**Kick-off: six-axis robot arm for machine tending and welding**

Our customers are integrators who build cells for machine shops and fabricators. They need a floor-mounted, six-axis industrial robot arm that can load machines or carry a torch. We plan 1,000 a year. The arm, without its control cabinet, should cost us no more than €12,000 to make.

**Work**
- Payload is 20 kg. Reach is 1717 mm, from the turning axis to the wrist centre.
- The payload's centre of mass may lie 80 mm ahead of the tool face and 80 mm off its axis.
- Machines stand all round the arm, so no direction may be out of reach.
- The first three axes need at least 150°/s, the next two 350°/s and the last 500°/s.
- Repeatability is ±0.1 mm.

**Fitting in**
- Mass is at most 300 kg, for customers' floors and forklifts.
- Existing floor plates have four M16 anchors on a 335 mm square.
- The tool face follows ISO 9409-1-40-4-M6.
- The cabinet, a separate project, supplies six 200 V three-phase servo outputs, each with a 5 V encoder port, and 24 V.
- Gripper air must be available on the arm above the shoulder.

**Safety and surroundings**
- ISO 10218-1 applies. The first three axes need hard stops that hold the loaded arm at full speed.
- The arm must stay put when power fails, and know its position when power returns.
- It works indoors at 0 to 45 °C, in coolant mist and welding dust, on three shifts.

**Service**
- Customers' own fitters must be able to exchange the wrist and the cables without unbolting the arm from the floor.

Processes and suppliers are open.

## Design

## What the load asks of each joint

The worst posture is fully stretched and level. The payload then hangs 760 + √(140² + 795²) + √(185² + 80²) = 1769 mm from the shoulder: 20 × 9.81 × 1.769 = 347 N m. I estimate the links at 52, 22, 14 and 3 kg, acting at 0.38, 0.85, 1.35 and 1.6 m. They add 610 N m.

At the wrist the payload's lever is √(185² + 80²) = 202 mm, or 39.5 N m. The wrist's own weight adds about 1.5.

| Axis | Holding torque needed, N m | Drive, rated / peak, N m | Top speed |
|---|---|---|---|
| 1 turn | none, only acceleration | 910 / 2690 | 197°/s |
| 2 shoulder | 957 | 1050 / 2690 | 175°/s |
| 3 elbow | 323 | 410 / 1020 | 187°/s |
| 4 roll | 41 | 44 / 96 | 400°/s |
| 5 bend | 41 | 44 / 96 | 400°/s |
| 6 twist | 16 | 21 / 44 | 600°/s |

On these estimates the shoulder has 93 N m to spare. Each kilogram at the elbow costs 9.81 × 0.76 = 7.5 N m, so about 12 kg more there would use it up. That decides the materials beyond the elbow.

## Layout

The shoulder stands 150 mm ahead of the turning axis and 505 mm up. With a lower arm of 760, an elbow offset of 140 and a forearm of 795, reach is 150 + 760 + √(140² + 795²) = 1717 mm.

| Choice | Taken | Alternative, and why it loses |
|---|---|---|
| Elbow drive | motor and reducer at the elbow | A parallel link moves 12.5 kg down and saves 93 N m at the shoulder, but adds rods and joints and narrows the elbow's range |
| Lower arm | one-sided | A fork needs a second bearing on the far side, where motor 2 stands |
| Main reducers | two-stage cycloidal, with main bearings inside | A planetary set with 3 arcmin of play moves the wrist 1717 × 0.00087 = 1.5 mm |
| Wrist drive | motors 5 and 6 in the forearm, with belts | Three nested shafts from the elbow need more gears and bearings; cost decides |

## Three heavy joints

Axes 1 and 2 use the same type of reducer and of 3 kW motor; axis 3 uses a smaller pair of the same kind. At the shoulder, gears of 18 and 62 teeth ahead of 40 pins give 1 + 40 × 62/18 = 139 to 1. The motor gives 9.5 × 139 × 0.8 = 1056 N m, and runs at 4050 of its 4500 rpm at full speed.

The reducers' own angular bearings carry the joints. The stretched arm tilts the turning joint by about 1120 N m. Twelve M10 on a 214 mm circle share that, and the busiest takes 2 × 1120 / (12 × 0.107) = 1.7 kN, far below its preload.

## A full circle that still has a stop

A fixed block fails here. A 25 mm dog meeting a 25 mm block at radius 206 loses 50/206 rad, or 14°. Instead, the dog under the head tips a steel lever on the base. The lever lands on one of two square crush tubes, 2° past half a turn either way.

The stretched, loaded arm carries about 890 J. A tube should fold at about 52 kN and absorb that within 18 mm; both figures are estimates to be tested. At S235's minimum yield of 235 MPa, its 144 mm² give only 34 kN, which takes 26 of its 40 mm. The rotor's energy and the drive's push come on top, so the tube's section and length have to be worked out first. The iron lug behind it may see 300 MPa at its root, which rules out grey iron for the base, and also ductile grade 400-15, which yields at 250. The model doesn't name a stronger grade yet.

On axes 2 and 3, polyurethane pads and sleeves meet the arm. They hold the drives' peak torque, but not a full-speed crash. Before release, stops that catch the loaded arm at full speed must take their place, on castings that bear the force. Their stroke and seats have still to be worked out: at the shoulder, 560 J spent over a pad's 20 mm would mean 28 kN on average, twice the 14 kN of the drive's peak.

## Slim wrist, three equal motors

All three wrist axes use the same type of 400 W motor. Roll and bend have size 20 strain wave sets at 80 to 1; twist has a size 17 at 50 to 1. I buy component sets and house them in our own parts, which serves the cost aim.

Belts of 5 mm pitch run on equal 24-tooth pulleys, 290 and 165 mm apart. That makes both stock lengths: 2 × 290 + 120 = 700 and 2 × 165 + 120 = 450 mm. A hardened mitre pair turns the twist drive through the bend axis.

The bend reducer's cup bolts to a steel hub in the wrist casting. Two dowels at radius 27 could carry the 96 N m peak alone: 96 / (2 × 0.027) = 1.8 kN each.

## Pieces, materials and processes

| Pieces | Material | Process, and what it asks |
|---|---|---|
| Base, turning head, lower arm | ductile iron | sand casting; 1.5° draft, 3 mm stock on most machined faces |
| Elbow casing, forearm, wrist body | A356, T6 | sand casting, the first two cored; milled |
| Connector box, motor and forearm covers | A356 | sand casting, milled |
| Lids, shelf, saddles, battery holder, wrist motor plates, shim | DC01 | laser, some bent |
| Input gears | 16MnCr5 | hobbed, case-hardened, ground |
| Most shafts, flanges, rings, spacers, washers, stop bush, bend housing and hub, gear cartridge, turn motor plate | C45 | turned, drilled; seal tracks hardened |
| Roll motor plate | 6061-T6 | turned, drilled |
| Twist output shaft | 42CrMo4 | turned, end ground |
| Pulleys, bend cap, pinion and twist housings | 7075-T6 | turned, milled |
| Turn stop; crush tubes | S355; S235 | laser; sawn |
| Gaskets | NBR | die-cut |
| Battery board | FR4 | etched, fitted |

At 1,000 a year, patterns and cores cost far less than permanent moulds, and they allow closed boxes. The lower arm is such a box. In aluminium the same section would twist about 2.5 times as far, and its weight acts only 0.38 m out, so iron is worth it. Beyond the elbow the shoulder's small margin calls for aluminium.

Bought parts include the motors, reducers, bearings, mitre gears, belts, seals, connectors, glands and cables.

## Cables through two turning joints

The main harness lies as a loop in the base's drum, in a 36 mm sleeve, and rolls with the turn. It then passes the shoulder and elbow in 42 mm conduits. An air line goes with it to a port in the elbow's hatch cover.

The loop's upper end is clipped under the head. In a closed drum, that clip's screw could be reached only from under the base, with the arm off its floor. So the wall has an opening of 80 × 88 mm under a lid, at −45°. With the head at −180° the clip stands right behind it: 135 − 180 = −45°. The screw is 172 mm from the axis and the wall above the opening begins at 174. A 7.2 mm bit needs 172 + 3.6 = 175.6, so a slot takes the wall back to 177 there. The 36 mm sleeve and the connectors' inserts, 34 × 58 mm, pass through the opening.

Motors 5 and 6 have a thin harness of their own, 12 mm across. It winds about 4½ turns round the roll shaft at a radius of 41 mm. Over ±200° the turns should close to about 36 and open to 47, between a shaft of radius 21.5 and a wall of at least 54. Its flex life must be tested.

## Assembly and service

1. Motor 1 and its plate go into the head from below, then reducer 1. The main harness is clipped under the head, which goes onto the base and is screwed on from below.
2. Reducer 2, the lower arm and motor 2 follow.
3. The elbow is built up on the bench and bolted to the arm.
4. The wrist is built into the forearm on the bench. Once the wrist harness lies in the roll shaft, eight M5, open to the front, hold the finished forearm.
5. The rest of the main harness, connectors and covers come last. Gauge pins set each axis to zero.

A hatch in the elbow opens the roll loop. For a new main harness the head is turned to −180°, where the loop lies almost in one run round the drum. Connector box, covers and clips come off. The old harness is then drawn down through the head and out of the drum's opening, with a cord behind it for the new one. The battery is changed with the cabinet on and the emergency stop pressed: that cuts the drives, while the cabinet's 5 V keeps the encoders' count.

## Check against the brief

| Target | Verdict |
|---|---|
| 20 kg, centre of mass 80 / 80 mm | not shown: roll and bend need 41 of 44 N m and the shoulder 957 of 1050, on estimated link masses. These must be worked out from the finished parts, harness included |
| Reach 1717 mm | met |
| Full circle | met, ±180° |
| Speeds | met: 175°/s is the slowest main axis; wrist 400, 400 and 600°/s. Rated torque holds only to 3000 rpm, so top speed is for moments |
| ±0.1 mm | to be tested |
| 300 kg | met, 268 kg |
| Floor anchors, tool face, supply | met: four 18 mm holes on a 335 mm square; four M6 on a 40 mm circle, spigot 50; six 200 V motors with 5 V encoders and 24 V brakes |
| Gripper air | met, at the elbow |
| Hard stop, axis 1 | crush tube and iron grade to be settled, then tested |
| Hard stops, axes 2 and 3 | **missed**: on axis 2 a pad takes about 35 J of some 560 J; as drawn, software limits and brakes must act first. The model still lacks the full-speed stops |
| Rest of ISO 10218-1 | to be tested, with the cabinet |
| Stays put without power | a brake on every motor; holding to be tested |
| Knows its position | met: absolute encoders with battery; about 3.6 Ah at 1 mA lasts 150 days without power |
| Mist, dust, 0 to 45 °C | lip seals, gaskets and sealant; to be tested. Servo motors are usually rated at 40 °C, so their torque at 45 °C under covers must be worked out |
| Three shifts | not shown: the life of reducers, bearings and belts must be calculated for a typical cycle |
| Wrist exchange | met by the layout: eight M5 free the forearm with its wrist; time to be tested |
| Cable exchange | met by the layout: the main harness is unclipped and drawn out through the opening in the drum. Drawing in the new loop, and the time it takes, are to be tested. The wrist harness can be changed with the arm on its floor, once the forearm is off |
| €12,000 | not costed; served by sand castings, shared drives, component gear sets and belts. Suppliers' prices and machining times must be added up before release |

Two more points remain. Motor 2 stands bare on the far side, relying on its own sealing. Its order names no protection class yet: one fit for coolant mist must be agreed with the supplier, or a cover added. Bending the wrist also turns the last axis slightly, which the controller must correct.

design.py (build123d, millimetres) builds the pieces and their assembly, and ends with product, the parts list, where each made piece names the folder of its shop programs. Its other words: bodies: what moves as one, the first standing still; joins: how the copies of a body hold; joints: a tree, each at 0 in the pose drawn; stops: copies that meet at the end of a range; couples: gears, screws, belts and cables; followers: pushed along until they touch; cables: drawn only; order: each copy with the way it comes from, and how far; show: about six seconds of the product at work; stands: false if it is held, hung or bolted down; mounted: what a wall, door or bench holds; pushed: stays until it is moved on; yearly: how many are made in a year; spec: the ratings, loads, sizes and flows of such a product; turn: leaves its place by turning; drives: what moves each axis; tools: tool points with their payload; tolerances: datums, sizes and fits that matter, by piece. Part 1 of 5:

FILE: design.py
"""Six-axis industrial robot arm: 20 kg payload, 1717 mm reach.

Axes: 1 turn, 2 shoulder, 3 elbow, 4 roll, 5 bend, 6 twist. In each link's own frame x points
forward, z up, and the lower arm lies on the near side, -y.
"""
import math
from dataclasses import dataclass, replace
from functools import cache

from build123d import *


@dataclass
class Holes:
    """A pattern of drilled holes in the plane `on`, whose z points out of the metal."""
    name: str
    on: Plane
    spots: list
    d: float
    depth: float
    tapped: bool = False
    through: bool = False
    sink: tuple = None  # counterbore: diameter, depth
    reamed: bool = False
    fine: float = 0  # pitch, if it is not the coarse one
    flat: bool = False  # flat-bottomed
    cone: float = 0  # diameter of a 90 degree countersink
    point: float = 140  # the drill's angle
    passage: float = 0  # the tap drill goes on to this depth

    @property
    def pitch(self):
        return self.fine or PITCH[self.d]

    @property
    def drill(self):
        return round(self.d - self.pitch, 2) if self.tapped else self.d - 0.2 * self.reamed

    @property
    def drill_depth(self):
        return self.passage or self.depth + (0 if self.through else 2 * self.pitch if self.tapped else self.reamed)


@dataclass
class Pocket:
    """A milled face, seat or recess: all that stands within `height` above `floor` goes."""
    name: str
    floor: Plane
    size: object  # a diameter, or width, length and corner radius
    height: float
    clear: float = 0  # diameter that is open before the cut
    fit: bool = False  # H7, with a lead-in chamfer at its mouth
    cored: bool = False  # cast open, with stock on its wall and its floor
    grade: int = 7  # 6 where a bearing is pressed in


@dataclass
class Turned:
    """A turned shape along z from `start`: steps of (diameter, up to z), outside and inside."""
    start: float
    outside: list
    inside: list = ()
    edge: float = 0.3  # chamfer on every outer corner
    lead: tuple = None  # a long chamfer that a seal's lip rides up: diameter, z of the corner, depth, length

    @property
    def end(self):
        return self.outside[-1][1]


def top(z, x=0, y=0):
    return Plane((x, y, z), (1, 0, 0), (0, 0, 1))


def under(z, x=0, y=0):
    return Plane((x, y, z), (1, 0, 0), (0, 0, -1))


def near(y, x=0, z=0):
    return Plane((x, y, z), (1, 0, 0), (0, -1, 0))


def far(y, x=0, z=0):
    return Plane((x, y, z), (1, 0, 0), (0, 1, 0))


def front(x, y=0, z=0):
    return Plane((x, y, z), (0, 1, 0), (1, 0, 0))


def rear(x, y=0, z=0):
    return Plane((x, y, z), (0, 1, 0), (-1, 0, 0))


def polar(r, angle):
    return r * math.cos(math.radians(angle)), r * math.sin(math.radians(angle))


def ring(d, count, first=0):
    return [polar(d / 2, first + 360 * k / count) for k in range(count)]


def corners(width, length):
    return [(i * width / 2, j * length / 2) for i, j in ((1, 1), (-1, 1), (-1, -1), (1, -1))]


# ---------------------------------------------------------------- axes and pose
SHOULDER_X, SHOULDER_Z = 150, 505
ARM_LENGTH, ELBOW_OFFSET, FOREARM_LENGTH, WRIST_LENGTH = 760, 140, 795, 105
LEAN, RISE, BEND = 30.5, 32.5, 60  # lower arm back from upright, forearm above level, wrist down from straight

# ---------------------------------------------------------------- shop standards
PITCH = {3: 0.5, 4: 0.7, 5: 0.8, 6: 1.0, 8: 1.25, 10: 1.5, 12: 1.75}
CLEAR = {3: 3.4, 4: 4.5, 5: 5.5, 6: 6.6, 8: 9, 10: 11}
SINK = {3: 6, 4: 7.5, 5: 9.5, 6: 11, 8: 14, 10: 17.5}
CENTRE = [(0, 0)]
DRAFT = 1.5
STOCK = 3  # on cast faces that are machined
LEAD_IN = 0.5
PLAY, LARGE_PLAY = 0.01, 0.02  # comes off the diameter of a spigot that centres a gear or a bearing
PRESS = 0.01  # interference of a bearing ring on or in steel
WARM_PRESS = 0.0006  # in aluminium, as a part of the diameter: it lasts to 70 or 80 C, and the C3 play of these bearings takes it up when cold
END_ROOM = 0.4  # stays open beside the sliding ring of a shaft's second bearing, so that only the first locates it
NIP = 0.3  # stays open under a clamp ring, so that its screws bear on the bearing
DOWEL, SMALL_DOWEL = (6, 16), (4, 10)  # one clocks each joint that carries an axis; pressed into one piece, a push fit in the other
# A diamond pin clocks each cycloidal reducer. Its lands stand across the radius, so that pilot and pin hole may be 0.15 nearer or further apart
DIAMOND_SHANK, DIAMOND_HEAD, DIAMOND_LAND, DIAMOND_WAIST = DOWEL[0] + 0.015, 5.94, 1, 4.5  # the shank is p6, a press fit in an H7 hole
ZERO_PIN, SMALL_ZERO_PIN = 6, 4  # a gauge pin through two reamed holes finds the zero of each axis
SEAL_LIP = 0.72  # where a shaft seal touches, as a part of its width from its back
GAP = 0.05  # between the parts of a bought unit, a side
M5_WASHER, M10_WASHER = (5.3, 10, 1), (10.5, 20, 2)
CARRIER_WASHER, PLATE_WASHER = (10.7, 16, 1.5), (6.7, 11, 1)  # seal the screws that pass through the wall of a grease chamber or through an input gear


# ---------------------------------------------------------------- bought drive units
@dataclass(frozen=True)
class Cycloid:
    """Two-stage cycloidal reducer; z runs from the carrier's output face toward the motor."""
    carrier: float
    body: float
    flange: float
    flange_z: tuple
    length: float
    case_pcd: float
    case_screw: int
    groups: tuple  # output screws of one group: radius, angles from its middle
    pin_circle: float
    pin: float
    throw: float
    discs_z: tuple
    module: float
    teeth: int  # of input gear and spur gear together
    journal: float
    cam: float
    motor_z: float
    hub: float  # of the input gear, where the oil seal runs
    seal: float
    dowel: tuple  # in the carrier: radius, angle

    @property
    def crank(self):
        return self.module * self.teeth / 2

    @property
    def output_seal(self):
        """Between carrier and case, ahead of the main bearing: shaft, outside, width."""
        return self.carrier - PLAY, self.carrier + 6, 2.8

    @property
    def case_spots(self):
        return ring(self.case_pcd, 12, 15)

    def carrier_spots(self, clock=0):
        return [polar(r, clock + side + a) for side in (90, 270) for r, angles in self.groups for a in angles]


@dataclass(frozen=True)
class Servo:
    """AC servo motor; its flange face is z = 0, the shaft points to -z and the sockets to -x."""
    frame: float
    pilot: float
    pcd: float
    screw: int
    ear: float
    stator_end: float
    brake_end: float
    length: float
    cap: float
    shaft: float
    shoulder: float
    shaft_end: float
    end_screw: int
    key: tuple  # width, length
    socket: float
    seal: tuple  # in its pilot


@dataclass(frozen=True)
class StrainWave:
    """Strain wave cup set; the circular spline stands on z = 0 and the cup hangs below."""
    od: float
    width: float
    pcd: float
    pitch_d: float
    cup: float
    boss: float
    bore: float
    boss_pcd: float
    boss_screws: int

    @property
    def spline_spots(self):
        return ring(self.pcd, 12)

    @property
    def boss_spots(self):
        return ring(self.boss_pcd, self.boss_screws, 180 / self.boss_screws)


LARGE = Cycloid(164, 190, 238, (20, 42), 64, 214, 10, ((66, (-36, -18, 0, 18, 36)), (45, (-26, 0, 26))), 154, 6, 1.4, (25, 47), 1, 80, 24, 34, 83, 35, 52, (56, 100))
MEDIUM = Cycloid(124, 140, 170, (18, 36), 54, 155, 6, ((48, (-39, -13, 13, 39)),), 118, 4.5, 1.1, (22, 40), 0.8, 76, 18, 26, 73, 30, 47, (36, 90))
PINS, CASE_START, SPUR_Z, SEAL_WIDTH, CARRIER_SEAT, CARRIER_THREAD = 40, 7, (2, 12), 7, 5, 21
TURN_TEETH, SHOULDER_TEETH, ELBOW_TEETH, DISC_GAP = 20, 18, 18, 1
MAIN_SERVO = Servo(130, 110, 145, 8, 12, 94, 122, 150, 108, 22, 5, 29, 6, (6, 14), 22, (25, 32, 4))
ELBOW_SERVO = Servo(110, 95, 130, 8, 10, 84, 108, 138, 84, 19, 5, 25, 6, (5, 14), 16, (22, 28, 4))
INPUT_SEAL = (13, 19, 3)
WRIST_SERVO = Servo(60, 50, 70, 4, 6, 60, 78, 96, 54, 10, 7, 15.5, 4, (3, 6), 11, INPUT_SEAL)
SIZE_20 = StrainWave(70, 7.5, 62, 50.8, 21.3, 32, 16, 24, 8)
SIZE_17 = StrainWave(60, 6.5, 54, 43.2, 21.4, 27.2, 10, 19, 6)
WAVE_HUB, CUP_BOSS, CUP_WASHER, CUP_SCREW, CUP_PILOT = 5, 4, 4.5, 5, 12

# ---------------------------------------------------------------- base
FOOT, FOOT_T, FOOT_CORNER, ANCHORS = 375, 22, 22, 335
DRUM_R, DRUM_H, DRUM_WALL = 193, 178, 14
PEDESTAL_R, TURN_Z, HUB_T = 100, 108, 28  # carrier face of reducer 1, and the metal under each carrier
BOX_FRONT, BOX_REAR, BOX_STEP = -200, -308, -252
BOX_W, BOX_TOP_W, BOX_Z, BOX_WALL = 176, 166, (12, 138, 220), 11
BOX_MID = (BOX_Z[0] + BOX_Z[1]) / 2
BOX_WINDOW, BOX_SCREWS = (84, 70, 14), corners(118, 66)
TROUGH_Z, HARNESS_R, HARNESS_D, CLIP_ARM, HEAD_CLIP = FOOT_T - 2, 144, 36, 28, (-98, -66)
CLIP_WALL, CLIP_FOOT, CLIP_W = 2, 1.6, 15
CLIP_R = HARNESS_D / 2 + CLIP_WALL
# A shelf on three ribs carries the upper run of the harness loop, over the third of a turn that its bight never enters
SHELF_R, SHELF_Z, SHELF_SPAN, SHELF_LIP = (123, 170), 146, 112, (16, 40)  # the lips' length, and their angle downward
SHELF_TAPS = Holes("shelf screws", top(SHELF_Z), [polar(163, a) for a in (135, 207, 228)], 5, 9, tapped=True)
# A post on the pedestal faces the window. It takes the harness clip and the earth lead, well above the floor
POST, POST_X, POST_Y, POST_H = (30, 56, 5), -108, 14, 88
POST_FACE = Plane(Pos(POST_X, POST_Y, TROUGH_Z - 2) * Rot(0, DRAFT, 0) * rear(0, 0, POST_H - 9).location)
TURN_DOG, TURN_DOG_R = (30, 25, 3), 191  # its size, and its inner radius
TURN_STOP_SEAT, TURN_STOP_T, TURN_STOP_SWING = Plane((0, 185, 56), (-1, 0, 0), (0, 1, 0)), 20, 15  # at the pivot, y up
TURN_STOP_W, TURN_STOP_NECK, TURN_STOP_TOP, TURN_STOP_BORE = 38, (12.5, 119), 129, 16  # the neck's half width and height
CRUSH_TUBE, CRUSH_TUBE_V, CRUSH_SCREW, STOP_LUG = (TURN_STOP_T, 2, 40), 101, 14, 28  # side, wall, length; height over the pivot; from the screw to the lug; the lug's width
STOP_LUG_U = Vector(TURN_STOP_NECK).rotate(Axis.Z, -TURN_STOP_SWING).X + CRUSH_TUBE[2]
SWITCH_COVER, SWITCH_SEAT = (70, 56, 4), front(BOX_STEP, -38, 178)  # blanks the seat of the optional limit switch of axis 1


def dowel_hole(on, spot, dowel=DOWEL, spare=0):
    return dowel_holes(on, [spot], dowel[1] / 2 + spare, dowel)


def dowel_holes(on, spots, depth, dowel=DOWEL, through=False):
    return Holes("dowel", on, spots, dowel[0], depth, through=through, reamed=True)


def zero_hole(on, spot, depth, d=ZERO_PIN, through=False):
    return Holes("zero pin", on, [spot], d, depth, through=through, reamed=True)


def in_aluminium(bearing):
    """The seat that still grips the bearing when it is warm, to the nearest 0.005."""
    return round(2 * bearing[1] * (1 - WARM_PRESS), 2) / 2


def carrier_seat(unit, on, clock):
    """The recess that centres a reducer's carrier, room for the input gear's screw, its dowel and the screw holes."""
    back = Plane(on.origin - on.z_dir * HUB_T, on.x_dir, -on.z_dir)
    return (Pocket("carrier seat", on, unit.carrier, CARRIER_SEAT, fit=True),
            Pocket("gear screw recess", on.offset(-8), 30, 8), dowel_hole(on, polar(unit.dowel[0], unit.dowel[1] + clock)),
            Holes("carrier screws", back, unit.carrier_spots(-clock), CLEAR[10], HUB_T, through=True, sink=(SINK[10], 12)))


def case_seat(unit, on, depth):
    """The face, bore, dowel and threads that take a reducer's case."""
    return (Pocket("reducer face", on, unit.flange + 7, STOCK, unit.body - 10),
            Pocket("reducer seat", on.offset(-depth), unit.body, depth, fit=True, cored=True), dowel_hole(on, (unit.case_pcd / 2, 0)),
            Holes("case screws", on, unit.case_spots, unit.case_screw, unit.case_screw + 7, tapped=True))


def grease_port(on, spot, depth):
    return Holes("grease port", on, [spot], 10, depth, tapped=True, through=True, fine=1)


def side_port(axis, radius, angle, passage):
    """An M6 grease port in a barrel that stands on the plane `axis`, drilled on toward its middle."""
    mouth = axis.from_local_coords(polar(radius, angle))
    return Holes("grease port", Plane(mouth, axis.z_dir, mouth - axis.origin), CENTRE, 6, 10, tapped=True, passage=passage)


*BASE_SEAT, BASE_SCREWS = carrier_seat(LARGE, top(TURN_Z), 0)
BASE_GREASE = grease_port(under(TURN_Z - HUB_T), (-50, 20), HUB_T)  # a tube leads from here to the connector plate
BASE_TUBE_WAY = Holes("grease tube", rear(-PEDESTAL_R - 1, -20, 44), CENTRE, 12, 24, through=True)
BASE_EARTH_TAP, BASE_CLIP_TAP = (Holes(name, POST_FACE, [(u, 0)], 5, 9, tapped=True) for name, u in (("earth lead", -14), ("harness clip", 13)))
BASE_BOX_TAPS = Holes("box screws", rear(BOX_FRONT, 0, BOX_MID), BOX_SCREWS, 8, 15, tapped=True)
BASE_DRAIN = [Holes("drain", top(TROUGH_Z), [(0, HARNESS_R + 8)], 12, 12, point=118), Holes("drain", far(DRUM_R + 5, 0, 11), CENTRE, 9, DRUM_R - HARNESS_R - 3)]
TURN_ZERO, ZERO_MARK = polar(182, 60), -15
TURN_STOP_FLAT = Pocket("stop seat", top(0, 0, TURN_STOP_SEAT.origin.Y + 20), (2 * STOP_LUG_U - 1, 40, 10), DRUM_H + 1)
CRUSH_SEATS = [Pocket("crush tube seat", top(TURN_STOP_SEAT.origin.Z + CRUSH_TUBE_V - 12, side * (STOP_LUG_U - 5), TURN_STOP_SEAT.origin.Y + 11).rotated((0, 0, 90)), (32, 10, 5), 23) for side in (1, -1)]
TURN_STOP_TAP = Holes("stop pivot", TURN_STOP_SEAT, CENTRE, 10, 15, tapped=True, through=True)
CRUSH_TAPS = Holes("crush tube screws", TURN_STOP_SEAT, [(side * (STOP_LUG_U - CRUSH_SCREW), CRUSH_TUBE_V) for side in (1, -1)], 5, 11.5, tapped=True)
BASE_CUTS = [
    Holes("spot faces", top(FOOT_T), corners(ANCHORS, ANCHORS), 31, 2, flat=True), Holes("anchor holes", under(0), corners(ANCHORS, ANCHORS), 18, FOOT_T, through=True),  # four M16 on a 335 square
    Pocket("sole", under(0), (FOOT + 50, FOOT + 50, 40), STOCK), Holes("locating holes", under(0), [(-130, ANCHORS / 2), (-130, -ANCHORS / 2)], 12, FOOT_T, through=True, reamed=True),
    Pocket("pedestal face", top(TURN_Z + CARRIER_SEAT), 2 * PEDESTAL_R + 10, STOCK), *BASE_SEAT, BASE_SCREWS, BASE_GREASE, zero_hole(top(DRUM_H), TURN_ZERO, 10)]
BOX_FACE = Pocket("box face", BASE_BOX_TAPS.on, (BOX_W + 40, 160, 32), 8)

BOX_HOLES = Holes("base screws", front(BOX_FRONT, 0, BOX_MID), BOX_SCREWS, CLEAR[8], 12, through=True)
BOX_TAPS = Holes("plate screws", rear(BOX_REAR), [(side * (w - BOX_WALL) / 2, -z) for side in (1, -1) for w, z in ((BOX_W, 30), (BOX_W, 116), (BOX_TOP_W, 202))], 4, 10, tapped=True)
SWITCH_TAPS = Holes("switch cover screws", SWITCH_SEAT, corners(54, 40), 4, BOX_WALL, tapped=True, through=True)
BOX_CUTS = [Pocket("plate face", rear(BOX_REAR, 0, 116), (BOX_W + 30, 240, 32), STOCK), Pocket("base face", BOX_HOLES.on, (BOX_W + 30, 156, 32), STOCK), BOX_HOLES, BOX_TAPS, SWITCH_TAPS,
            Holes("switch lead", SWITCH_SEAT, CENTRE, 16, BOX_WALL, through=True)]

# ---------------------------------------------------------------- turning head
SKIRT_R, SKIRT_Z, STEP_R, STEP_Z = 224, (172, 196), 204, 218
TUB_R, TUB_Z, HEAD_WALL = 178, 300, 15
HEAD_FLOOR = 208
WELL = ((-86, -72, 20), (72, -72, 20), (72, 122, 30), (-86, 122, 45))  # round motor 1
SHOULDER_Y, HOUSING_R = -100, 121  # carrier face of reducer 2
# The buttress under the shoulder: z, back x, front x, near y at the back, near y at the front, far y, inner y, front radius
BUTTRESS = [(270, -118, 156, -120, -74, 72, -74, 50), (325, -106, 184, -96, -66, 62, -74, 42), (366, -92, 208, -91, -60, 38, -74, 34),
            (407, -75, 226, -90, -56, 6, -74, 22), (448, -56, 236, -90, -54, -18, -68, 13), (489, -46, 236, -90, -53, -23, -54, 10), (530, -42, 226, -90, -52, -25, -46, 9)]
# A haunch joins the buttress's wall to the shoulder housing, behind the face of reducer 2: radius and y of its foot and of its crest, and its front x
HAUNCH, HAUNCH_X = ((175, -77), (115, -31)), 80
STOP_BLOCK = (76, 122, -140, 334)  # from x, to x, near y, top
STOP_PAD = (30, 20, 20)  # diameter, height, length of the stud; solid polyurethane, which the drive's peak of 14 kN squeezes by a quarter
# Three lifting eyes stand round the centre of mass
EYE_SPOTS, EYE_Z = [(-128, -70), (-104, 122), (50, -40)], (342, 314, 596)
EYE_BOSSES = ((38, TUB_Z - 30), (38, TUB_Z - 30), (33, 550))  # diameter and height of the foot
PORT, PORT_WAY, CONDUIT_D = (-18, -134, 298), (0.53, -0.65, 0.55), 42
PORT_H, PORT_PLANE = 22, Plane(PORT, Vector(0, 0, 1).cross(Vector(PORT_WAY)), PORT_WAY)
# Each conduit is locked by its corrugations in a flanged gland. The flange traps the collar of a rubber grip, which lines the cored hole and holds the cables
GLAND_D, GLAND_COLLAR, GLAND_FLANGE, GLAND_SPOTS = 38, (49, 16), 4, ring(60, 2)  # the hole; diameter and height; thickness
GRIP_BORE, GRIP_COLLAR, GRIP_LENGTH = 32, (44, 2), 15
HEAD_GLAND_TAPS = Holes("gland screws", PORT_PLANE.offset(PORT_H), GLAND_SPOTS, 5, 9.5, tapped=True)
SLOT_W = HARNESS_D + 4  # the harness comes up through the floor here


def motor_seat(unit, motor, on, wall):
    """Pilot, oil seal bore and threads for a main motor; the threads stop short of the grease behind the wall."""
    return (Pocket("motor pilot", on.offset(-4), motor.pilot, 4, fit=True),
            Pocket("seal bore", on.offset(-5 - SEAL_WIDTH), unit.seal, SEAL_WIDTH + 1, fit=True),
            Pocket("hub passage", on.offset(-wall - 2), unit.hub + 7, wall - 3 - SEAL_WIDTH),
            Holes("motor screws", on, ring(motor.pcd, 4, 45), motor.screw, wall - 5, tapped=True))


TURN_MOTOR_Z = TURN_Z + LARGE.motor_z
TURN_PLATE_T, SHOULDER_WALL, ELBOW_WALL = 15, 15, 17  # between each main motor and its reducer
*TURN_CASE_SEAT, TURN_CASE_TAPS = case_seat(LARGE, under(TURN_Z + LARGE.flange_z[1]), LARGE.motor_z - LARGE.flange_z[1])
TURN_PLATE_TAPS = Holes("plate screws", under(TURN_MOTOR_Z), [polar(84, a) for a in (-20, 20, 76, 104, 160, 200)], 6, 10, tapped=True)
SHOULDER_MOTOR = far(SHOULDER_Y + LARGE.motor_z, SHOULDER_X, SHOULDER_Z)
*SHOULDER_CASE_SEAT, SHOULDER_CASE_TAPS = case_seat(LARGE, near(SHOULDER_Y + LARGE.flange_z[1], SHOULDER_X, SHOULDER_Z), LARGE.motor_z - LARGE.flange_z[1] - SHOULDER_WALL)
*SHOULDER_MOTOR_SEAT, SHOULDER_MOTOR_TAPS = motor_seat(LARGE, MAIN_SERVO, SHOULDER_MOTOR, SHOULDER_WALL)
HEAD_GREASE = grease_port(SHOULDER_MOTOR, (0, -78), SHOULDER_WALL)
EYE_TAPS = [Holes("lifting eye", top(z), [spot], 10, 20, tapped=True) for spot, z in zip(EYE_SPOTS, EYE_Z)]
# The lower arm meets a pad two degrees past each end of its range
STOP_TAPS = [Holes("stop pad", seat, CENTRE, 8, STOP_PAD[2] + 2, tapped=True) for seat in (front(STOP_BLOCK[1], -120, 316), Plane(Pos(-86, -120, 314) * Rot(0, -22, 0)))]
HEAD_COVER_TAPS = Holes("cover screws", top(TUB_Z), [(-96, -36), (-96, 82), (8, 131), (82, 97)], 5, 8, tapped=True)
TURN_ZERO_Z, SHOULDER_ZERO_R = 236, 140
HEAD_CUTS = [*TURN_CASE_SEAT, TURN_CASE_TAPS, TURN_PLATE_TAPS, *SHOULDER_CASE_SEAT, SHOULDER_CASE_TAPS,
             Pocket("motor face", SHOULDER_MOTOR, 180, 24), *SHOULDER_MOTOR_SEAT, SHOULDER_MOTOR_TAPS, HEAD_GREASE,
             zero_hole(under(TURN_MOTOR_Z + 2, *TURN_ZERO), (0, 0), TURN_ZERO_Z - TURN_MOTOR_Z - 2, through=True), zero_hole(SHOULDER_CASE_TAPS.on, (0, SHOULDER_ZERO_R), 26, through=True)]
HEAD_CLIP_TAP = Holes("harness clip", top(HEAD_FLOOR, *HEAD_CLIP), [polar(CLIP_ARM, 45)], 5, 9, tapped=True)
LOOP_END = 135  # a clip under the floor holds the whole harness at this angle, ahead of the slot and of every branch
LOOP_CLIP_TAP = Holes("loop clip", Plane(Rot(0, 0, LOOP_END) * under(TURN_MOTOR_Z + 2).location), [(HARNESS_R + CLIP_ARM, 0)], 5, 9, tapped=True)
# With the head at -180 degrees, that clip stands behind an opening in the drum's wall. A slot down the wall's inside lets a ratchet's bit reach its screw
DRUM_OPENING, DRUM_LID, DRUM_LID_SEAT = (80, 88, 12), (104, 116, 8), Plane(Rot(0, 0, LOOP_END - 90) * near(-181, 0, 104).location)
DRUM_LID_TAPS = Holes("lid screws", DRUM_LID_SEAT, corners(92, 100), 5, 8, tapped=True)
DRUM_LID_CUTS = [Pocket("lid seat", DRUM_LID_SEAT, (130, 122, 12), 12), Pocket("bit slot", top(140, *polar(157, LOOP_END - 180)), 40, DRUM_H + 1 - 140), DRUM_LID_TAPS]
HEAD_JIG_HOLES = [*EYE_TAPS, *STOP_TAPS, HEAD_COVER_TAPS, HEAD_CLIP_TAP, LOOP_CLIP_TAP, HEAD_GLAND_TAPS]

# ---------------------------------------------------------------- lower arm
ARM_W, SHOULDER_DISC_R, ELBOW_DISC_R, ARM_WALL = 138, 105, 80, 16
ELBOW_Y = -85  # carrier face of reducer 3
ARM_BACK, ARM_PARTING, ARM_FLOOR, ARM_RIM, ARM_FACE = -98, -112, SHOULDER_Y - HUB_T, -133, -190
COVER_Z, FLARE = (172, 550), (-108, 148)
# Behind its cover the arm is a closed, cored box: front wall 8, sides 10 to 12, back 14. Its room: z, from x, to x, floor y
ARM_BOX_Z, ARM_FRONT_WALL, ARM_WEB, ARM_WINDOW = (196, 534), 8, ARM_BACK - 14, (88, 56, 8)
ARM_ROOM = ((ARM_BOX_Z[0] - 2, -72, 51, ARM_FLOOR - 2), (260, -57, 57, ARM_WEB), (486, -57, 57, ARM_WEB), (ARM_BOX_Z[1] + 2, -51, 51, ARM_FLOOR - 2))
ARM_NECK_Z = 578  # from the box to the elbow the back is thickened
ARM_LUGS = ((183, 26, 82), (272, 50, 78), (604, 96, 75))  # on the front edge: z, length, x
STOP_LAND, STOP_LAND_Z = (152, 36, 4), ARM_LENGTH - 86  # a rib across the back, whose ends meet the elbow's buffers
ELBOW_ZERO_R, ELBOW_ZERO_ANGLE = 98, 65
ELBOW_ZERO = polar(ELBOW_ZERO_R, ELBOW_ZERO_ANGLE)
SHOULDER_CLOCK, ELBOW_CLOCK = 20, 80  # the line of each reducer's cranks on the arm
*ARM_SHOULDER_SEAT, ARM_SHOULDER_SCREWS = carrier_seat(LARGE, far(SHOULDER_Y), SHOULDER_CLOCK)
*ARM_ELBOW_SEAT, ARM_ELBOW_SCREWS = carrier_seat(MEDIUM, far(ELBOW_Y, 0, ARM_LENGTH), ELBOW_CLOCK)
ARM_GREASE = [grease_port(ARM_SHOULDER_SCREWS.on, (-58, -2), HUB_T), grease_port(ARM_ELBOW_SCREWS.on, (2, 46), HUB_T)]
ARM_COVER_TAPS = Holes("cover screws", near(ARM_FACE), [(side * (ARM_W - ARM_WALL) / 2, z) for side in (1, -1) for z in (290, 410, 530)], 5, 10, tapped=True)
SADDLE_Z, SADDLE_SPAN, SADDLE_GRIP = (405, 435), 70, CONDUIT_D - 1  # the saddles squeeze the conduits
CONDUIT_Y = ARM_FLOOR - SADDLE_GRIP / 2
SADDLE_TAPS = Holes("saddle screws", near(ARM_FLOOR), [(side * SADDLE_SPAN / 2, z) for z in SADDLE_Z for side in (1, -1)], 5, 9, tapped=True)
ARM_WINDOW_Z = sum(SADDLE_Z) / 2
TOOLING_HOLES = Holes("tooling holes", near(ARM_FLOOR), [(side * 26, z) for z in (ARM_BOX_Z[0] - 9, ARM_WINDOW_Z, ARM_BOX_Z[1] + 9) for side in (1, -1)], CLEAR[6], ELBOW_Y + CARRIER_SEAT - ARM_FLOOR, through=True)
ARM_CUTS = [Pocket("shoulder face", far(SHOULDER_Y + CARRIER_SEAT), 2 * SHOULDER_DISC_R + 4, STOCK), *ARM_SHOULDER_SEAT,
            Pocket("elbow face", far(ELBOW_Y + CARRIER_SEAT, 0, ARM_LENGTH), 2 * ELBOW_DISC_R + 4, STOCK), *ARM_ELBOW_SEAT,
            Pocket("cover face", near(ARM_FACE, -15, 360), (200, 480, 32), STOCK), ARM_SHOULDER_SCREWS, ARM_ELBOW_SCREWS, *ARM_GREASE, ARM_COVER_TAPS,
            zero_hole(far(ARM_BACK, 0, SHOULDER_ZERO_R), (0, 0), ARM_BACK - ARM_FLOOR, through=True), zero_hole(far(ARM_BACK + 2, ELBOW_ZERO[0], ARM_LENGTH + ELBOW_ZERO[1]), (0, 0), 28, through=True)]

# ---------------------------------------------------------------- elbow casing
BARREL_R, NOSE_R, CASING_REAR, CASING_NOSE = 69, 62, 12, 239
ELBOW_BOSS_R, ELBOW_BOSS_Y, WEB_W = 87, 45, 84
HOOD = ((152, 104, 14), (210, 110, 22), (210, 194, 22), (178, 226, 16), (152, 212, 14))  # takes the upper conduit
HOOD_END, HOOD_KNEE, HOOD_WALL = (*HOOD[:2], (210, 182, 22), (182, 200, 16), (152, 194, 14)), -80, 8
WEB = ((26, -50), (58, -56), (226, 104), (226, 130), (26, 130))
HOOD_Y, HOOD_PORT = -128, (-97, 156)
HOOD_MOUTH = Plane(Pos(HOOD[0][0] - 3, *HOOD_PORT) * Rot(0, 0, DRAFT) * rear(0).location * Rot(0, 0, 90))
HOOD_GLAND_TAPS = replace(HEAD_GLAND_TAPS, on=HOOD_MOUTH)
# A hatch in the far side opens the whole length of the roll loop. A ledge behind it carries the wrist harness's connector, and a clip that holds the loop's fixed end clear of its turns
HATCH_FACE, HATCH, HATCH_RIM, HATCH_LEDGE = far(74, 141, ELBOW_OFFSET + 10), (118, 88, 10), 12, (54, 28, 5)
HATCH_LID = (HATCH[0] + 2 * HATCH_RIM, HATCH[1] + 2 * HATCH_RIM, 14)
HATCH_TAPS = Holes("hatch screws", HATCH_FACE, [*corners(HATCH[0] + 8, HATCH[1] + 8), *ring(HATCH[1] + HATCH_RIM, 2, 90)], 5, 10, tapped=True)
ROLL_LOOP_D, ROLL_CLIP_ARM = 12, 16
ROLL_LOOP_X, ROLL_LOOP_R, ROLL_LOOP_PITCH, ROLL_TURNS = 89, 41, 14, 4.5  # counted from where the loop first passes under the shaft
ROLL_CLIP_R, ROLL_LOOP_END = ROLL_LOOP_D / 2 + CLIP_WALL, ROLL_LOOP_X + ROLL_TURNS * ROLL_LOOP_PITCH
ROLL_CLIP_TAPS = Holes("connector and loop clip", far(48, HATCH_FACE.origin.X, ELBOW_OFFSET + 46), ring(30, 2), 5, 8, tapped=True)
WRIST_SOCKET, WRIST_PLUG = (22, 2 * ROLL_CLIP_R, 18), (20, 14, 6)  # width, height, length; the plug's as far as it stands out
ROLL_SPLINE_X = 25  # seat of reducer 4
ROLL_CUP_X = ROLL_SPLINE_X + SIZE_20.cup
ROLL_MOTOR_X = ROLL_SPLINE_X - SIZE_20.width - WAVE_HUB - WRIST_SERVO.shoulder
ROLL_BEARING, ROLL_RING_PCD, ROLL_PLATE_D, ROLL_SEAL_X = (70, 100, 13), 112, 80, 58
ROLL_BEARING_X = CASING_NOSE - ROLL_BEARING[2] - 1.5
TAIL_BEARING, TAIL_BEARING_X = (40, 50, 6), ROLL_SEAL_X + 1  # keeps the cup of reducer 4 on its centre; it passes clear over the seal's track
# Two hardened pins in polyurethane sleeves meet the arm two degrees past the range, on a lever of 86: 12 kN at the drive's peak
STOP_PIN, STOP_PIN_Y, STOP_SLEEVE = (20, 60), -76, (19.4, 32, 30)
STOP_PINS = [polar(125, angle) for angle in (49.5, 66)]
ELBOW_MOTOR = far(ELBOW_Y + MEDIUM.motor_z)
*ELBOW_CASE_SEAT, ELBOW_CASE_TAPS = case_seat(MEDIUM, near(ELBOW_Y + MEDIUM.flange_z[1]), MEDIUM.motor_z - MEDIUM.flange_z[1] - ELBOW_WALL)
*ELBOW_MOTOR_SEAT, ELBOW_MOTOR_TAPS = motor_seat(MEDIUM, ELBOW_SERVO, ELBOW_MOTOR, ELBOW_WALL)
# Grease leaves reducer 3 by a sump in the floor behind its case, and by a port as wide as the inlet
CASING_SUMP = Holes("grease sump", ELBOW_CASE_SEAT[1].floor, [(0, -61)], 14, 12, flat=True)
CASING_GREASE = Holes("grease port", under(-ELBOW_BOSS_R, 0, CASING_SUMP.on.origin.Y + 7), CENTRE, 10, 11, tapped=True, fine=1, passage=ELBOW_BOSS_R + CASING_SUMP.spots[0][1])
ROLL_GREASE = [*(side_port(front(CASING_NOSE - 8, 0, ELBOW_OFFSET), NOSE_R, a, 13) for a in (0, -45)),
               *(side_port(front(ROLL_CUP_X - 4, 0, ELBOW_OFFSET), BARREL_R, a, 44) for a in (-25, 40))]  # inlet and vent of the bearing and of reducer 4
USER_TAPS = Holes("equipment screws", top(ELBOW_OFFSET + BARREL_R + 6, 72), corners(60, 36), 6, 10, tapped=True)
ELBOW_COVER_TAPS = Holes("cover screws", far(ELBOW_BOSS_Y), ring(152, 4, -15), 5, 12, tapped=True)
ROLL_COVER_TAPS = Holes("cover screws", rear(CASING_REAR, 0, ELBOW_OFFSET), ring(120, 4, 45), 5, 12, tapped=True)
ROLL_SPLINE_TAPS = Holes("spline screws", rear(ROLL_SPLINE_X, 0, ELBOW_OFFSET), SIZE_20.spline_spots, 3, 8, tapped=True)
ROLL_RING_TAPS = Holes("clamp ring screws", front(CASING_NOSE, 0, ELBOW_OFFSET), ring(ROLL_RING_PCD, 8, 22.5), 4, 10, tapped=True)
ROLL_RING_DOWEL = dowel_hole(ROLL_RING_TAPS.on, (-ROLL_RING_PCD / 2, 0), SMALL_DOWEL, 1)
STOP_PIN_SEATS = [Pocket("stop pin seat", near(STOP_PIN_Y + 28, *spot), STOP_PIN[0] - 0.04, 28, fit=True) for spot in STOP_PINS]
ROLL_LEADS = Holes("leads of motor 4", ROLL_COVER_TAPS.on, [(14, 52)], 16, 76)  # from the duct to motor 3, under the roll loop
CASING_CUTS = [
    *ELBOW_CASE_SEAT, ELBOW_CASE_TAPS, CASING_SUMP, Pocket("stop pin face", near(STOP_PIN_Y, *polar(120, 58.5)), 84, STOCK), *STOP_PIN_SEATS, zero_hole(near(STOP_PIN_Y), ELBOW_ZERO, 10),
    Pocket("cover face", ELBOW_COVER_TAPS.on, 2 * ELBOW_BOSS_R + 2, STOCK, 110), Pocket("motor face", ELBOW_MOTOR, (113, 113, 11), STOCK), *ELBOW_MOTOR_SEAT, ELBOW_MOTOR_TAPS, ELBOW_COVER_TAPS,
    Pocket("hatch face", HATCH_FACE, (HATCH_LID[0] + 4, HATCH_LID[1] + 4, 12), STOCK), HATCH_TAPS,
    Pocket("rear face", ROLL_COVER_TAPS.on, 2 * BARREL_R + 0.6, 6, 38),
    Pocket("plate seat", ROLL_COVER_TAPS.on.offset(-6), ROLL_PLATE_D, 6, 38, True),
    Pocket("spline seat", ROLL_SPLINE_TAPS.on, SIZE_20.od, 7, 38, True),
    Pocket("cup room", rear(ROLL_SEAL_X - 8, 0, ELBOW_OFFSET), 54, ROLL_SEAL_X - 8 - ROLL_SPLINE_X, 38),
    Pocket("seal bore", rear(ROLL_SEAL_X, 0, ELBOW_OFFSET), LARGE.seal, 8, 38, True),
    Pocket("tail bearing seat", rear(TAIL_BEARING_X + TAIL_BEARING[2] + END_ROOM, 0, ELBOW_OFFSET), TAIL_BEARING[1], TAIL_BEARING[2] + 1 + END_ROOM, 38, True, grade=6),
    Pocket("shaft passage", rear(73, 0, ELBOW_OFFSET), 46, 8, 38), ROLL_SPLINE_TAPS, ROLL_COVER_TAPS, ROLL_LEADS,
    Pocket("nose face", ROLL_RING_TAPS.on, 2 * NOSE_R + 8, 6, 80),
    Pocket("bearing seat", front(ROLL_BEARING_X, 0, ELBOW_OFFSET), ROLL_BEARING[1], CASING_NOSE - ROLL_BEARING_X, 84, True), ROLL_RING_TAPS, ROLL_RING_DOWEL]
COVER_WALL, COVER_EAR = (3.5, 5), 7  # the wall thickens from the mouth to the closed end, which feeds it
ELBOW_COVER = ((85, 0, 0), (82.5, 90, 12), (0, 90, 0))  # radius, height, rounding
ROLL_COVER = ((68, 0, 0), (65.5, 98, 6), (63, 104, 6), (62, 132, 7), (0, 132, 0))

# ---------------------------------------------------------------- forearm
NECK_X, NECK_FLANGE, NECK_R, NECK_BORE, NECK_PILOT, NECK_RIB = 259, (2 * NOSE_R, 12), 45, 72, 80, (22, 56)
FORK_X, FORK_R, FORK_SIDE, FORK_SLOT, SLOT_X = 400, 54, 58, 45, 688
BEND_MOTOR_X, TWIST_MOTOR_X = FOREARM_LENGTH - 290, FOREARM_LENGTH - 165  # belts of 700 and 450
MOTOR_ROOM, MOTOR_WINDOW = (432, SLOT_X - 10, 44, 43), (88, 66, 8)  # from x, to x, half width, half height
WINDOW_X = (BEND_MOTOR_X - 8, TWIST_MOTOR_X - 8)
SIDE_COVER_H, SIDE_COVER_EDGE, SIDE_COVER_RIM = 25, 11, (3.5, 12)  # the rim's width and height
CHEEK_BORE, CHEEK_FLANGE, CHEEK_SHIM = 76, (93, 4), 0.5  # the shim is chosen to take the end float out of the wrist
NECK_PCD, ROLL_ZERO_R, NECK_COLLAR = 108, 54, (48, 10)  # the collar's radius and length: it is milled with the flange's front, where the screws bear
# The forearm comes off whole, with its motors and wrist, by eight screws that are open to the front
NECK_HOLES = Holes("neck screws", rear(NECK_X), ring(NECK_PCD, 8, 22.5), CLEAR[5], NECK_FLANGE[1], through=True)
NECK_DOWEL = dowel_hole(NECK_HOLES.on, (NECK_PCD / 2, 0))
SIDE_COVER_SPOTS = [(x, side * (FORK_R - 7.5)) for x in (450, 575, 752) for side in (1, -1)]
PLATE_SPOTS = corners(60, 78)
CHEEK_PCD = 85
CHEEK_SPOTS, CHEEK_DOWEL = ring(CHEEK_PCD, 6), polar(CHEEK_PCD / 2, 30)
SIDE_COVER_TAPS = [Holes("cover screws", on, SIDE_COVER_SPOTS, 5, 9, tapped=True, passage=10) for on in (far(FORK_SIDE), near(-FORK_SIDE))]
WRIST_MOTORS = [far(FORK_SIDE, BEND_MOTOR_X), near(-FORK_SIDE, TWIST_MOTOR_X)]
PLATE_TAPS = [Holes("motor plate screws", on, PLATE_SPOTS, 4, 9, tapped=True) for on in WRIST_MOTORS]
CHEEK_TAPS = [Holes("housing screws", on, CHEEK_SPOTS, 4, FORK_SIDE - FORK_SLOT, tapped=True, through=True) for on in (far(FORK_SIDE, FOREARM_LENGTH), near(-FORK_SIDE, FOREARM_LENGTH))]
CHEEK_DOWELS = [dowel_hole(taps.on, CHEEK_DOWEL, SMALL_DOWEL, 1) for taps in CHEEK_TAPS]
FORK_MID, FORK_LENGTH = (FORK_X + FOREARM_LENGTH + FORK_R) / 2, FOREARM_LENGTH + FORK_R - FORK_X
FOREARM_CUTS = [*(Pocket("side face", on, (FORK_LENGTH + 8, 2 * FORK_R + 8, FORK_R), 6) for on in (far(FORK_SIDE, FORK_MID), near(-FORK_SIDE, FORK_MID))),
                *(Pocket("housing bore", taps.on.offset(-14), CHEEK_BORE, 14, fit=True) for taps in CHEEK_TAPS), *SIDE_COVER_TAPS, *PLATE_TAPS, *CHEEK_TAPS, *CHEEK_DOWELS,
                Pocket("neck face", NECK_HOLES.on, NECK_FLANGE[0] + 8, 6, 64), Pocket("neck pilot", NECK_HOLES.on.offset(-4), NECK_PILOT, 4, 64, True), NECK_HOLES, NECK_DOWEL,
                zero_hole(NECK_HOLES.on, (0, -ROLL_ZERO_R), NECK_FLANGE[1], SMALL_ZERO_PIN, True)]
SIDE_COVER_HOLES = Holes("screws", top(SIDE_COVER_H), SIDE_COVER_SPOTS, CLEAR[5], SIDE_COVER_H, through=True, sink=(SINK[5], SIDE_COVER_H - 8.5))
SIDE_COVER_CUTS = [Pocket("sealing face", under(0, FORK_MID), (FORK_LENGTH + 8, 2 * FORK_R + 8, FORK_R), STOCK), SIDE_COVER_HOLES]

# ---------------------------------------------------------------- wrist
KNUCKLE_R, KNUCKLE_W, WRIST_R, WRIST_FACE = 44, 43, 43, 52
BEND_CUP_Y = 23
BEND_SPLINE_Y = BEND_CUP_Y + SIZE_20.cup
BEND_BEARING, BEND_BEARING_Y = (60, 78, 10), 24
SUPPORT_BEARING, SUPPORT_BEARING_Y = (40, 52, 7), 35
GEAR_BEARING, CAP_BEARING, PILOT_BEARING, TWIST_BEARING = (10, 22, 6), (10, 26, 8), (6, 13, 5), (40, 65, 10)
GEAR_ROOM, GEAR_BACK, CARTRIDGE_X, TWIST_SPLINE_X, TWIST_BEARING_X = 30, 25, 41, 55, 80.5
# The cup of reducer 5 is screwed to a steel hub. Eight screws on a wide circle hold that in the casting, and two dowels alone would carry the peak of 96 N m, at 1.8 kN each
BEND_HUB_D, BEND_HUB_T, BEND_HUB_R = 64, 7, 27
BEND_HUB_TAPS = Holes("hub screws", far(BEND_CUP_Y - BEND_HUB_T), [polar(BEND_HUB_R, side * a) for a in (48, 76, 128, 156) for side in (1, -1)], 4, 10.5, tapped=True)
BEND_HUB_DOWELS = dowel_holes(BEND_HUB_TAPS.on, [polar(BEND_HUB_R, side * 102) for side in (1, -1)], 9.5)
BEND_VENT = Holes("grease way", BEND_HUB_TAPS.on, [(-BEND_HUB_R, 0)], 6, 10)
CARTRIDGE_TAPS = Holes("cartridge screws", front(CARTRIDGE_X), ring(39, 4, 45), 4, 9.5, tapped=True)
TWIST_PCD = 75
TWIST_TAPS = Holes("housing screws", front(WRIST_FACE), ring(TWIST_PCD, 6, 30), 4, 10, tapped=True)
TWIST_DOWEL = dowel_hole(TWIST_TAPS.on, (-TWIST_PCD / 2, 0), SMALL_DOWEL)
BEND_ZERO = (33, 0)
WRIST_GREASE = [*(side_port(near(-16), KNUCKLE_R, a, 26) for a in (100, 260)),  # inlet and vent of the mitre gears
                side_port(BEND_VENT.on.offset(-6), KNUCKLE_R, 180, KNUCKLE_R - BEND_HUB_R)]  # vent of reducer 5
WRIST_CUTS = [
    Pocket("reducer side", far(KNUCKLE_W), 2 * KNUCKLE_R + 4, 5),
    Pocket("bearing seat", far(BEND_BEARING_Y), in_aluminium(BEND_BEARING), KNUCKLE_W - BEND_BEARING_Y, fit=True, grade=6),
    Pocket("ring room", far(BEND_CUP_Y), 72, 1), Pocket("hub seat", BEND_HUB_TAPS.on, BEND_HUB_D, BEND_HUB_T, fit=True), Pocket("screw room", BEND_HUB_TAPS.on.offset(-1), SIZE_20.boss, 1),
    BEND_HUB_TAPS, BEND_HUB_DOWELS, BEND_VENT,
    Pocket("pinion side", near(-KNUCKLE_W), 2 * KNUCKLE_R + 4, 5),
    Pocket("bearing seat", near(-SUPPORT_BEARING_Y), in_aluminium(SUPPORT_BEARING), KNUCKLE_W - SUPPORT_BEARING_Y, fit=True, grade=6), zero_hole(near(-KNUCKLE_W), BEND_ZERO, 6, SMALL_ZERO_PIN),
    Pocket("nose room", near(-23), 47, SUPPORT_BEARING_Y - 23), Pocket("pinion room", near(-7), 39, 16),
    Pocket("front face", TWIST_TAPS.on, 2 * WRIST_R + 4, 5),
    Pocket("spline seat", CARTRIDGE_TAPS.on, SIZE_17.od, WRIST_FACE - CARTRIDGE_X, fit=True),
    Pocket("cartridge bore", front(22), GEAR_ROOM, CARTRIDGE_X - 22, fit=True),
    Pocket("gear room", front(7), GEAR_ROOM - 2, 15), CARTRIDGE_TAPS, TWIST_TAPS, TWIST_DOWEL]

# ---------------------------------------------------------------- turned pieces, each along its own z; inside the covers
KEYWAY = {3: (1.8, 1.4), 5: (3, 2.3), 6: (3.5, 2.8)}  # DIN 6885 depths in shaft and hub
SHAFT, SHAFT_COLLAR, SMALL_KEY, KEY_BACK = 10, 13, WRIST_SERVO.key, 4.25
BELT_PITCH, BELT_W, PULLEY_TEETH, PULLEY_GROOVE, PULLEY_TIP = 5, 9, 24, (3.2, 2.2), 0.5  # HTD 5M; each groove is one arc between its rounded tips

PULLEY_R = PULLEY_TEETH * BELT_PITCH / (2 * math.pi)
PULLEY_Y = FORK_SIDE + WRIST_SERVO.shoulder
PULLEY_END = FORK_SIDE + WRIST_SERVO.shaft_end
# A stock pair of hardened mitre gears with ground teeth: 6.5 m/s at 5000 rpm, and 1.2 N m at the peak of axis 6. Each is pressed on its shaft and pinned
MITRE_MODULE, MITRE_TEETH, MITRE_BACKLASH, SHIM = 1.25, 20, 0.08, 1
MITRE_BORE, MITRE_HUB, MITRE_TOE, MITRE_BACK, MITRE_PIN = 8, 18, 8.5, 22, (3, 16)  # toe and back are measured from the cone's apex
GEAR_SHOULDER = GEAR_BACK - SHIM  # the shim behind each mitre gear is chosen to set the backlash


def screw_holes(name, z, spots, size, depth, sunk=0):
    return Holes(name, top(z), spots, CLEAR[size], depth, through=True, sink=(SINK[size], sunk) if sunk else None)


def end_tap(on):
    return Holes("end screw", on, CENTRE, 4, 10, tapped=True)


STOP_END_PLAY = 1  # the lever swings freely even if its plate is rolled 0.8 over size
STOP_BUSH = Turned(0, [(TURN_STOP_BORE - 0.1, TURN_STOP_T + STOP_END_PLAY)], [(10.5, TURN_STOP_T + STOP_END_PLAY)])
TURN_PLATE = Turned(-TURN_PLATE_T, [(LARGE.body - LARGE_PLAY, -9), (LARGE.body - 3.2, -6.3), (LARGE.body - LARGE_PLAY, 0)], [(LARGE.hub + 7, -5 - SEAL_WIDTH), (LARGE.seal, -4), (MAIN_SERVO.pilot, 0)])
TURN_MOTOR_TAPS = replace(SHOULDER_MOTOR_TAPS, on=top(0), passage=12, point=118)
TURN_PLATE_HOLES = Holes("plate screws", under(-TURN_PLATE_T), TURN_PLATE_TAPS.spots, CLEAR[6], TURN_PLATE_T, through=True, sink=(PLATE_WASHER[1] + 1, 8))
TURN_PLATE_GREASE = grease_port(top(0), (0, 78), TURN_PLATE_T)

ROLL_RACE_X = ROLL_BEARING_X + ROLL_BEARING[2]
# The seal tracks of the roll shaft, the roll flange and the tool flange are induction-hardened and plunge-ground
ROLL_SHAFT = Turned(ROLL_CUP_X, [(LARGE.hub, TAIL_BEARING_X), (TAIL_BEARING[0] + PRESS, TAIL_BEARING_X + TAIL_BEARING[2]), (43, 150), (44, ROLL_BEARING_X - 8), (76, ROLL_BEARING_X),
                                 (ROLL_BEARING[0], ROLL_RACE_X - 3.5)], edge=0.5, lead=(LARGE.hub, ROLL_CUP_X, 1.5, 4))
ROLL_FLANGE_SPOTS, ROLL_BORE, ROLL_WINDOW, ROLL_WINDOW_X = ring(54, 6, 30), 28, (54, 20, 10), 186
ROLL_SHAFT_BORES = [Holes("cup pilot", under(ROLL_CUP_X), CENTRE, CUP_PILOT, 3, flat=True), Holes("cable way", top(ROLL_SHAFT.end), CENTRE, ROLL_BORE, 77, flat=True)]
ROLL_DOWEL = dowel_hole(top(ROLL_SHAFT.end), (27, 0))
CABLE_WINDOW = Pocket("cable window", Plane((6, 0, ROLL_WINDOW_X), (0, 0, 1), (1, 0, 0)), ROLL_WINDOW, 16)  # it faces the hatch; a rubber liner covers both its edges
# A clip on a flat holds the loop's moving end, so that the bend into the window turns with the shaft and never flexes
SHAFT_CLIP_SEAT = Pocket("clip seat", Plane((0, 20.5, ROLL_LOOP_END + ROLL_CLIP_ARM / 2), (0, 0, -1), (0, 1, 0)), (34, 20, 10), 2)
SHAFT_CLIP_TAP = Holes("loop clip", SHAFT_CLIP_SEAT.floor, [(-ROLL_CLIP_ARM / 2, 0)], 5, SHAFT_CLIP_SEAT.floor.origin.Y - ROLL_BORE / 2, tapped=True, through=True)
ROLL_SHAFT_CUTS = [Holes("cup screws", under(ROLL_CUP_X), SIZE_20.boss_spots, CUP_SCREW, 9, tapped=True), Holes("flange screws", top(ROLL_SHAFT.end), ROLL_FLANGE_SPOTS, 6, 12, tapped=True),
                   ROLL_DOWEL, CABLE_WINDOW, SHAFT_CLIP_SEAT, SHAFT_CLIP_TAP]
NOSE_SEAL, FLANGE_SEAL = (75, 90, 8), (50, 58, 4)
ROLL_RING = Turned(ROLL_RACE_X, [(ROLL_BEARING[1] - PLAY, CASING_NOSE + NIP), (2 * NOSE_R, CASING_NOSE + 9)], [(NOSE_SEAL[1], CASING_NOSE + 7), (79, CASING_NOSE + 9)], 0.5)
ROLL_RING_HOLES = screw_holes("screws", ROLL_RING.end, ROLL_RING_TAPS.spots, 4, 9, 4.5)
ROLL_RING_CUTS = [ROLL_RING_HOLES, zero_hole(top(ROLL_RING.end), (0, ROLL_ZERO_R), 5, SMALL_ZERO_PIN), dowel_hole(under(CASING_NOSE + NIP), *ROLL_RING_DOWEL.spots, SMALL_DOWEL, -0.5)]
ROLL_FLANGE = Turned(ROLL_RACE_X - 3, [(ROLL_BEARING[0] - PLAY, ROLL_RACE_X), (NOSE_SEAL[0], NECK_X - 10), (NECK_FLANGE[0], NECK_X), (NECK_PILOT - PLAY, NECK_X + 3.5)], [(ROLL_BORE, NECK_X + 3.5)], 0.5)
ROLL_FLANGE_HOLES = screw_holes("shaft screws", ROLL_FLANGE.end, ROLL_FLANGE_SPOTS, 6, ROLL_FLANGE.end - ROLL_FLANGE.start, 13)
NECK_TAPS = Holes("neck screws", top(NECK_X), NECK_HOLES.spots, 5, 10, tapped=True, through=True)
ROLL_FLANGE_CUTS = [ROLL_FLANGE_HOLES, NECK_TAPS, dowel_hole(under(ROLL_FLANGE.start), *ROLL_DOWEL.spots, spare=1), dowel_holes(NECK_TAPS.on, NECK_DOWEL.spots, NECK_TAPS.depth, through=True),
                    zero_hole(NECK_TAPS.on, (0, ROLL_ZERO_R), NECK_TAPS.depth, SMALL_ZERO_PIN, True)]
ROLL_PLATE_T = WAVE_HUB + WRIST_SERVO.shoulder
ROLL_PLATE = Turned(-ROLL_PLATE_T, [(ROLL_PLATE_D - PLAY, 0)], [(54, -4), (WRIST_SERVO.pilot, 0)])
ROLL_PLATE_HOLES = screw_holes("spline screws", 0, SIZE_20.spline_spots, 3, ROLL_PLATE_T, 5.5)
WRIST_MOTOR_SPOTS = ring(WRIST_SERVO.pcd, 4, 45)
ROLL_MOTOR_TAPS = Holes("motor screws", top(0), WRIST_MOTOR_SPOTS, 4, 8, tapped=True)

CHEEK_TOP = FORK_SIDE + CHEEK_FLANGE[1]
CHEEK_HOLES = screw_holes("cheek screws", CHEEK_TOP, CHEEK_SPOTS, 4, CHEEK_FLANGE[1])
CHEEK_DOWEL_HOLE = dowel_holes(top(CHEEK_TOP), [CHEEK_DOWEL], CHEEK_FLANGE[1], SMALL_DOWEL, True)
BEND_RACE_Y, CAP_Y = BEND_BEARING_Y + BEND_BEARING[2], BEND_SPLINE_Y + SIZE_20.width
# The bend housing slides into its bearing by hand, up to its shoulder, so that no force passes through the balls.
# Medium-strength, oil-proof anaerobic retaining compound fills the play and keeps the inner ring from creeping; it lets go with heat at an overhaul
BOND_PLAY = 0.025
BEND_HOUSING = Turned(BEND_BEARING_Y, [(BEND_BEARING[0] - BOND_PLAY, BEND_RACE_Y), (65, BEND_RACE_Y + 1), (CHEEK_BORE - PLAY, FORK_SIDE), (CHEEK_FLANGE[0], CHEEK_TOP)], [(53, BEND_SPLINE_Y), (SIZE_20.od, CHEEK_TOP)])
BEND_SPLINE_TAPS = Holes("spline screws", top(BEND_SPLINE_Y), SIZE_20.spline_spots, 3, 6, tapped=True)
BEND_HUB = Turned(0, [(BEND_HUB_D - PLAY, BEND_HUB_T)], [(CUP_PILOT, BEND_HUB_T)])
BEND_HUB_HOLES = screw_holes("hub screws", BEND_HUB_T, BEND_HUB_TAPS.spots, 4, BEND_HUB_T, 4.1)
BEND_HUB_CUTS = [Holes("cup screws", top(BEND_HUB_T), SIZE_20.boss_spots, CUP_SCREW, BEND_HUB_T, tapped=True, through=True), BEND_HUB_HOLES,
                 *(replace(holes, on=top(BEND_HUB_T), depth=BEND_HUB_T, through=True) for holes in (BEND_HUB_DOWELS, BEND_VENT))]
OUTER_RACE_Y = PULLEY_Y - SHIM
# The bend shaft runs in a bearing on each side of its wave generator, 28 apart, and slides in the inner one; the belt is set to 120 N on the shaft
CAP_BEARING_Y, PILOT_RACE_Y = CAP_Y + SHIM, BEND_CUP_Y + CUP_BOSS + CUP_WASHER
CAP_RACE_Y, CAP_END = CAP_BEARING_Y + CAP_BEARING[2], PULLEY_Y - 0.6
BEND_CAP = Turned(CAP_Y, [(SIZE_20.od - PLAY, CHEEK_TOP), (32, CAP_END)], [(55, CAP_BEARING_Y), (in_aluminium(CAP_BEARING), CAP_RACE_Y), (17.5, CAP_END - INPUT_SEAL[2]), (INPUT_SEAL[1], CAP_END)])
BEND_GREASE = Holes("grease inlet", top(CHEEK_TOP), [polar(26, 15)], 6, CHEEK_TOP - CAP_BEARING_Y, tapped=True, through=True)
BEND_CAP_HOLES = screw_holes("spline screws", CHEEK_TOP, SIZE_20.spline_spots, 3, CHEEK_TOP - CAP_Y, CHEEK_TOP - CAP_Y - 4)
BEND_WAVE_Y = BEND_SPLINE_Y - WAVE_HUB
BEND_SHAFT = Turned(PILOT_RACE_Y - PILOT_BEARING[2], [(PILOT_BEARING[0] - PLAY, PILOT_RACE_Y + END_ROOM), (8, BEND_WAVE_Y - 2), (SHAFT_COLLAR, BEND_WAVE_Y), (SHAFT, PULLEY_END)])
SUPPORT_RACE_Y = SUPPORT_BEARING_Y + SUPPORT_BEARING[2]
PINION_BEARING_Y = (GEAR_BACK, OUTER_RACE_Y - GEAR_BEARING[2])
PINION_SEAL_Y = PINION_BEARING_Y[1] - 1
PINION_HOUSING = Turned(GEAR_BACK, [(SUPPORT_BEARING[0], SUPPORT_RACE_Y), (43, FORK_SLOT), (CHEEK_BORE - PLAY, FORK_SIDE + CHEEK_SHIM), (CHEEK_FLANGE[0], CHEEK_TOP), (30, OUTER_RACE_Y)],
                        [(in_aluminium(GEAR_BEARING), GEAR_BACK + GEAR_BEARING[2]), (17.5, PINION_SEAL_Y - INPUT_SEAL[2]), (INPUT_SEAL[1], PINION_BEARING_Y[1]), (in_aluminium(GEAR_BEARING), OUTER_RACE_Y)])
PINION_HOUSING_CUTS = [CHEEK_HOLES, CHEEK_DOWEL_HOLE, zero_hole(top(CHEEK_TOP), BEND_ZERO, CHEEK_TOP - FORK_SLOT, SMALL_ZERO_PIN, True)]
TWIST_HUB_X = TWIST_SPLINE_X - SIZE_17.width - WAVE_HUB
GEAR_BEARING_X, CARTRIDGE_END = (GEAR_BACK, TWIST_HUB_X - SHIM - GEAR_BEARING[2]), TWIST_HUB_X + 1
# The cartridge carries only the input shaft: the circular spline of reducer 6 is screwed to the twist housing, which is dowelled to the wrist body
CARTRIDGE = Turned(GEAR_BACK, [(GEAR_ROOM - PLAY, CARTRIDGE_X), (52, CARTRIDGE_END)],
                   [(GEAR_BEARING[1] - PRESS, GEAR_BACK + GEAR_BEARING[2]), (19, GEAR_BEARING_X[1]), (GEAR_BEARING[1] - PRESS, CARTRIDGE_END)])
CARTRIDGE_HOLES = screw_holes("screws", CARTRIDGE_END, CARTRIDGE_TAPS.spots, 4, CARTRIDGE_END - CARTRIDGE_X)
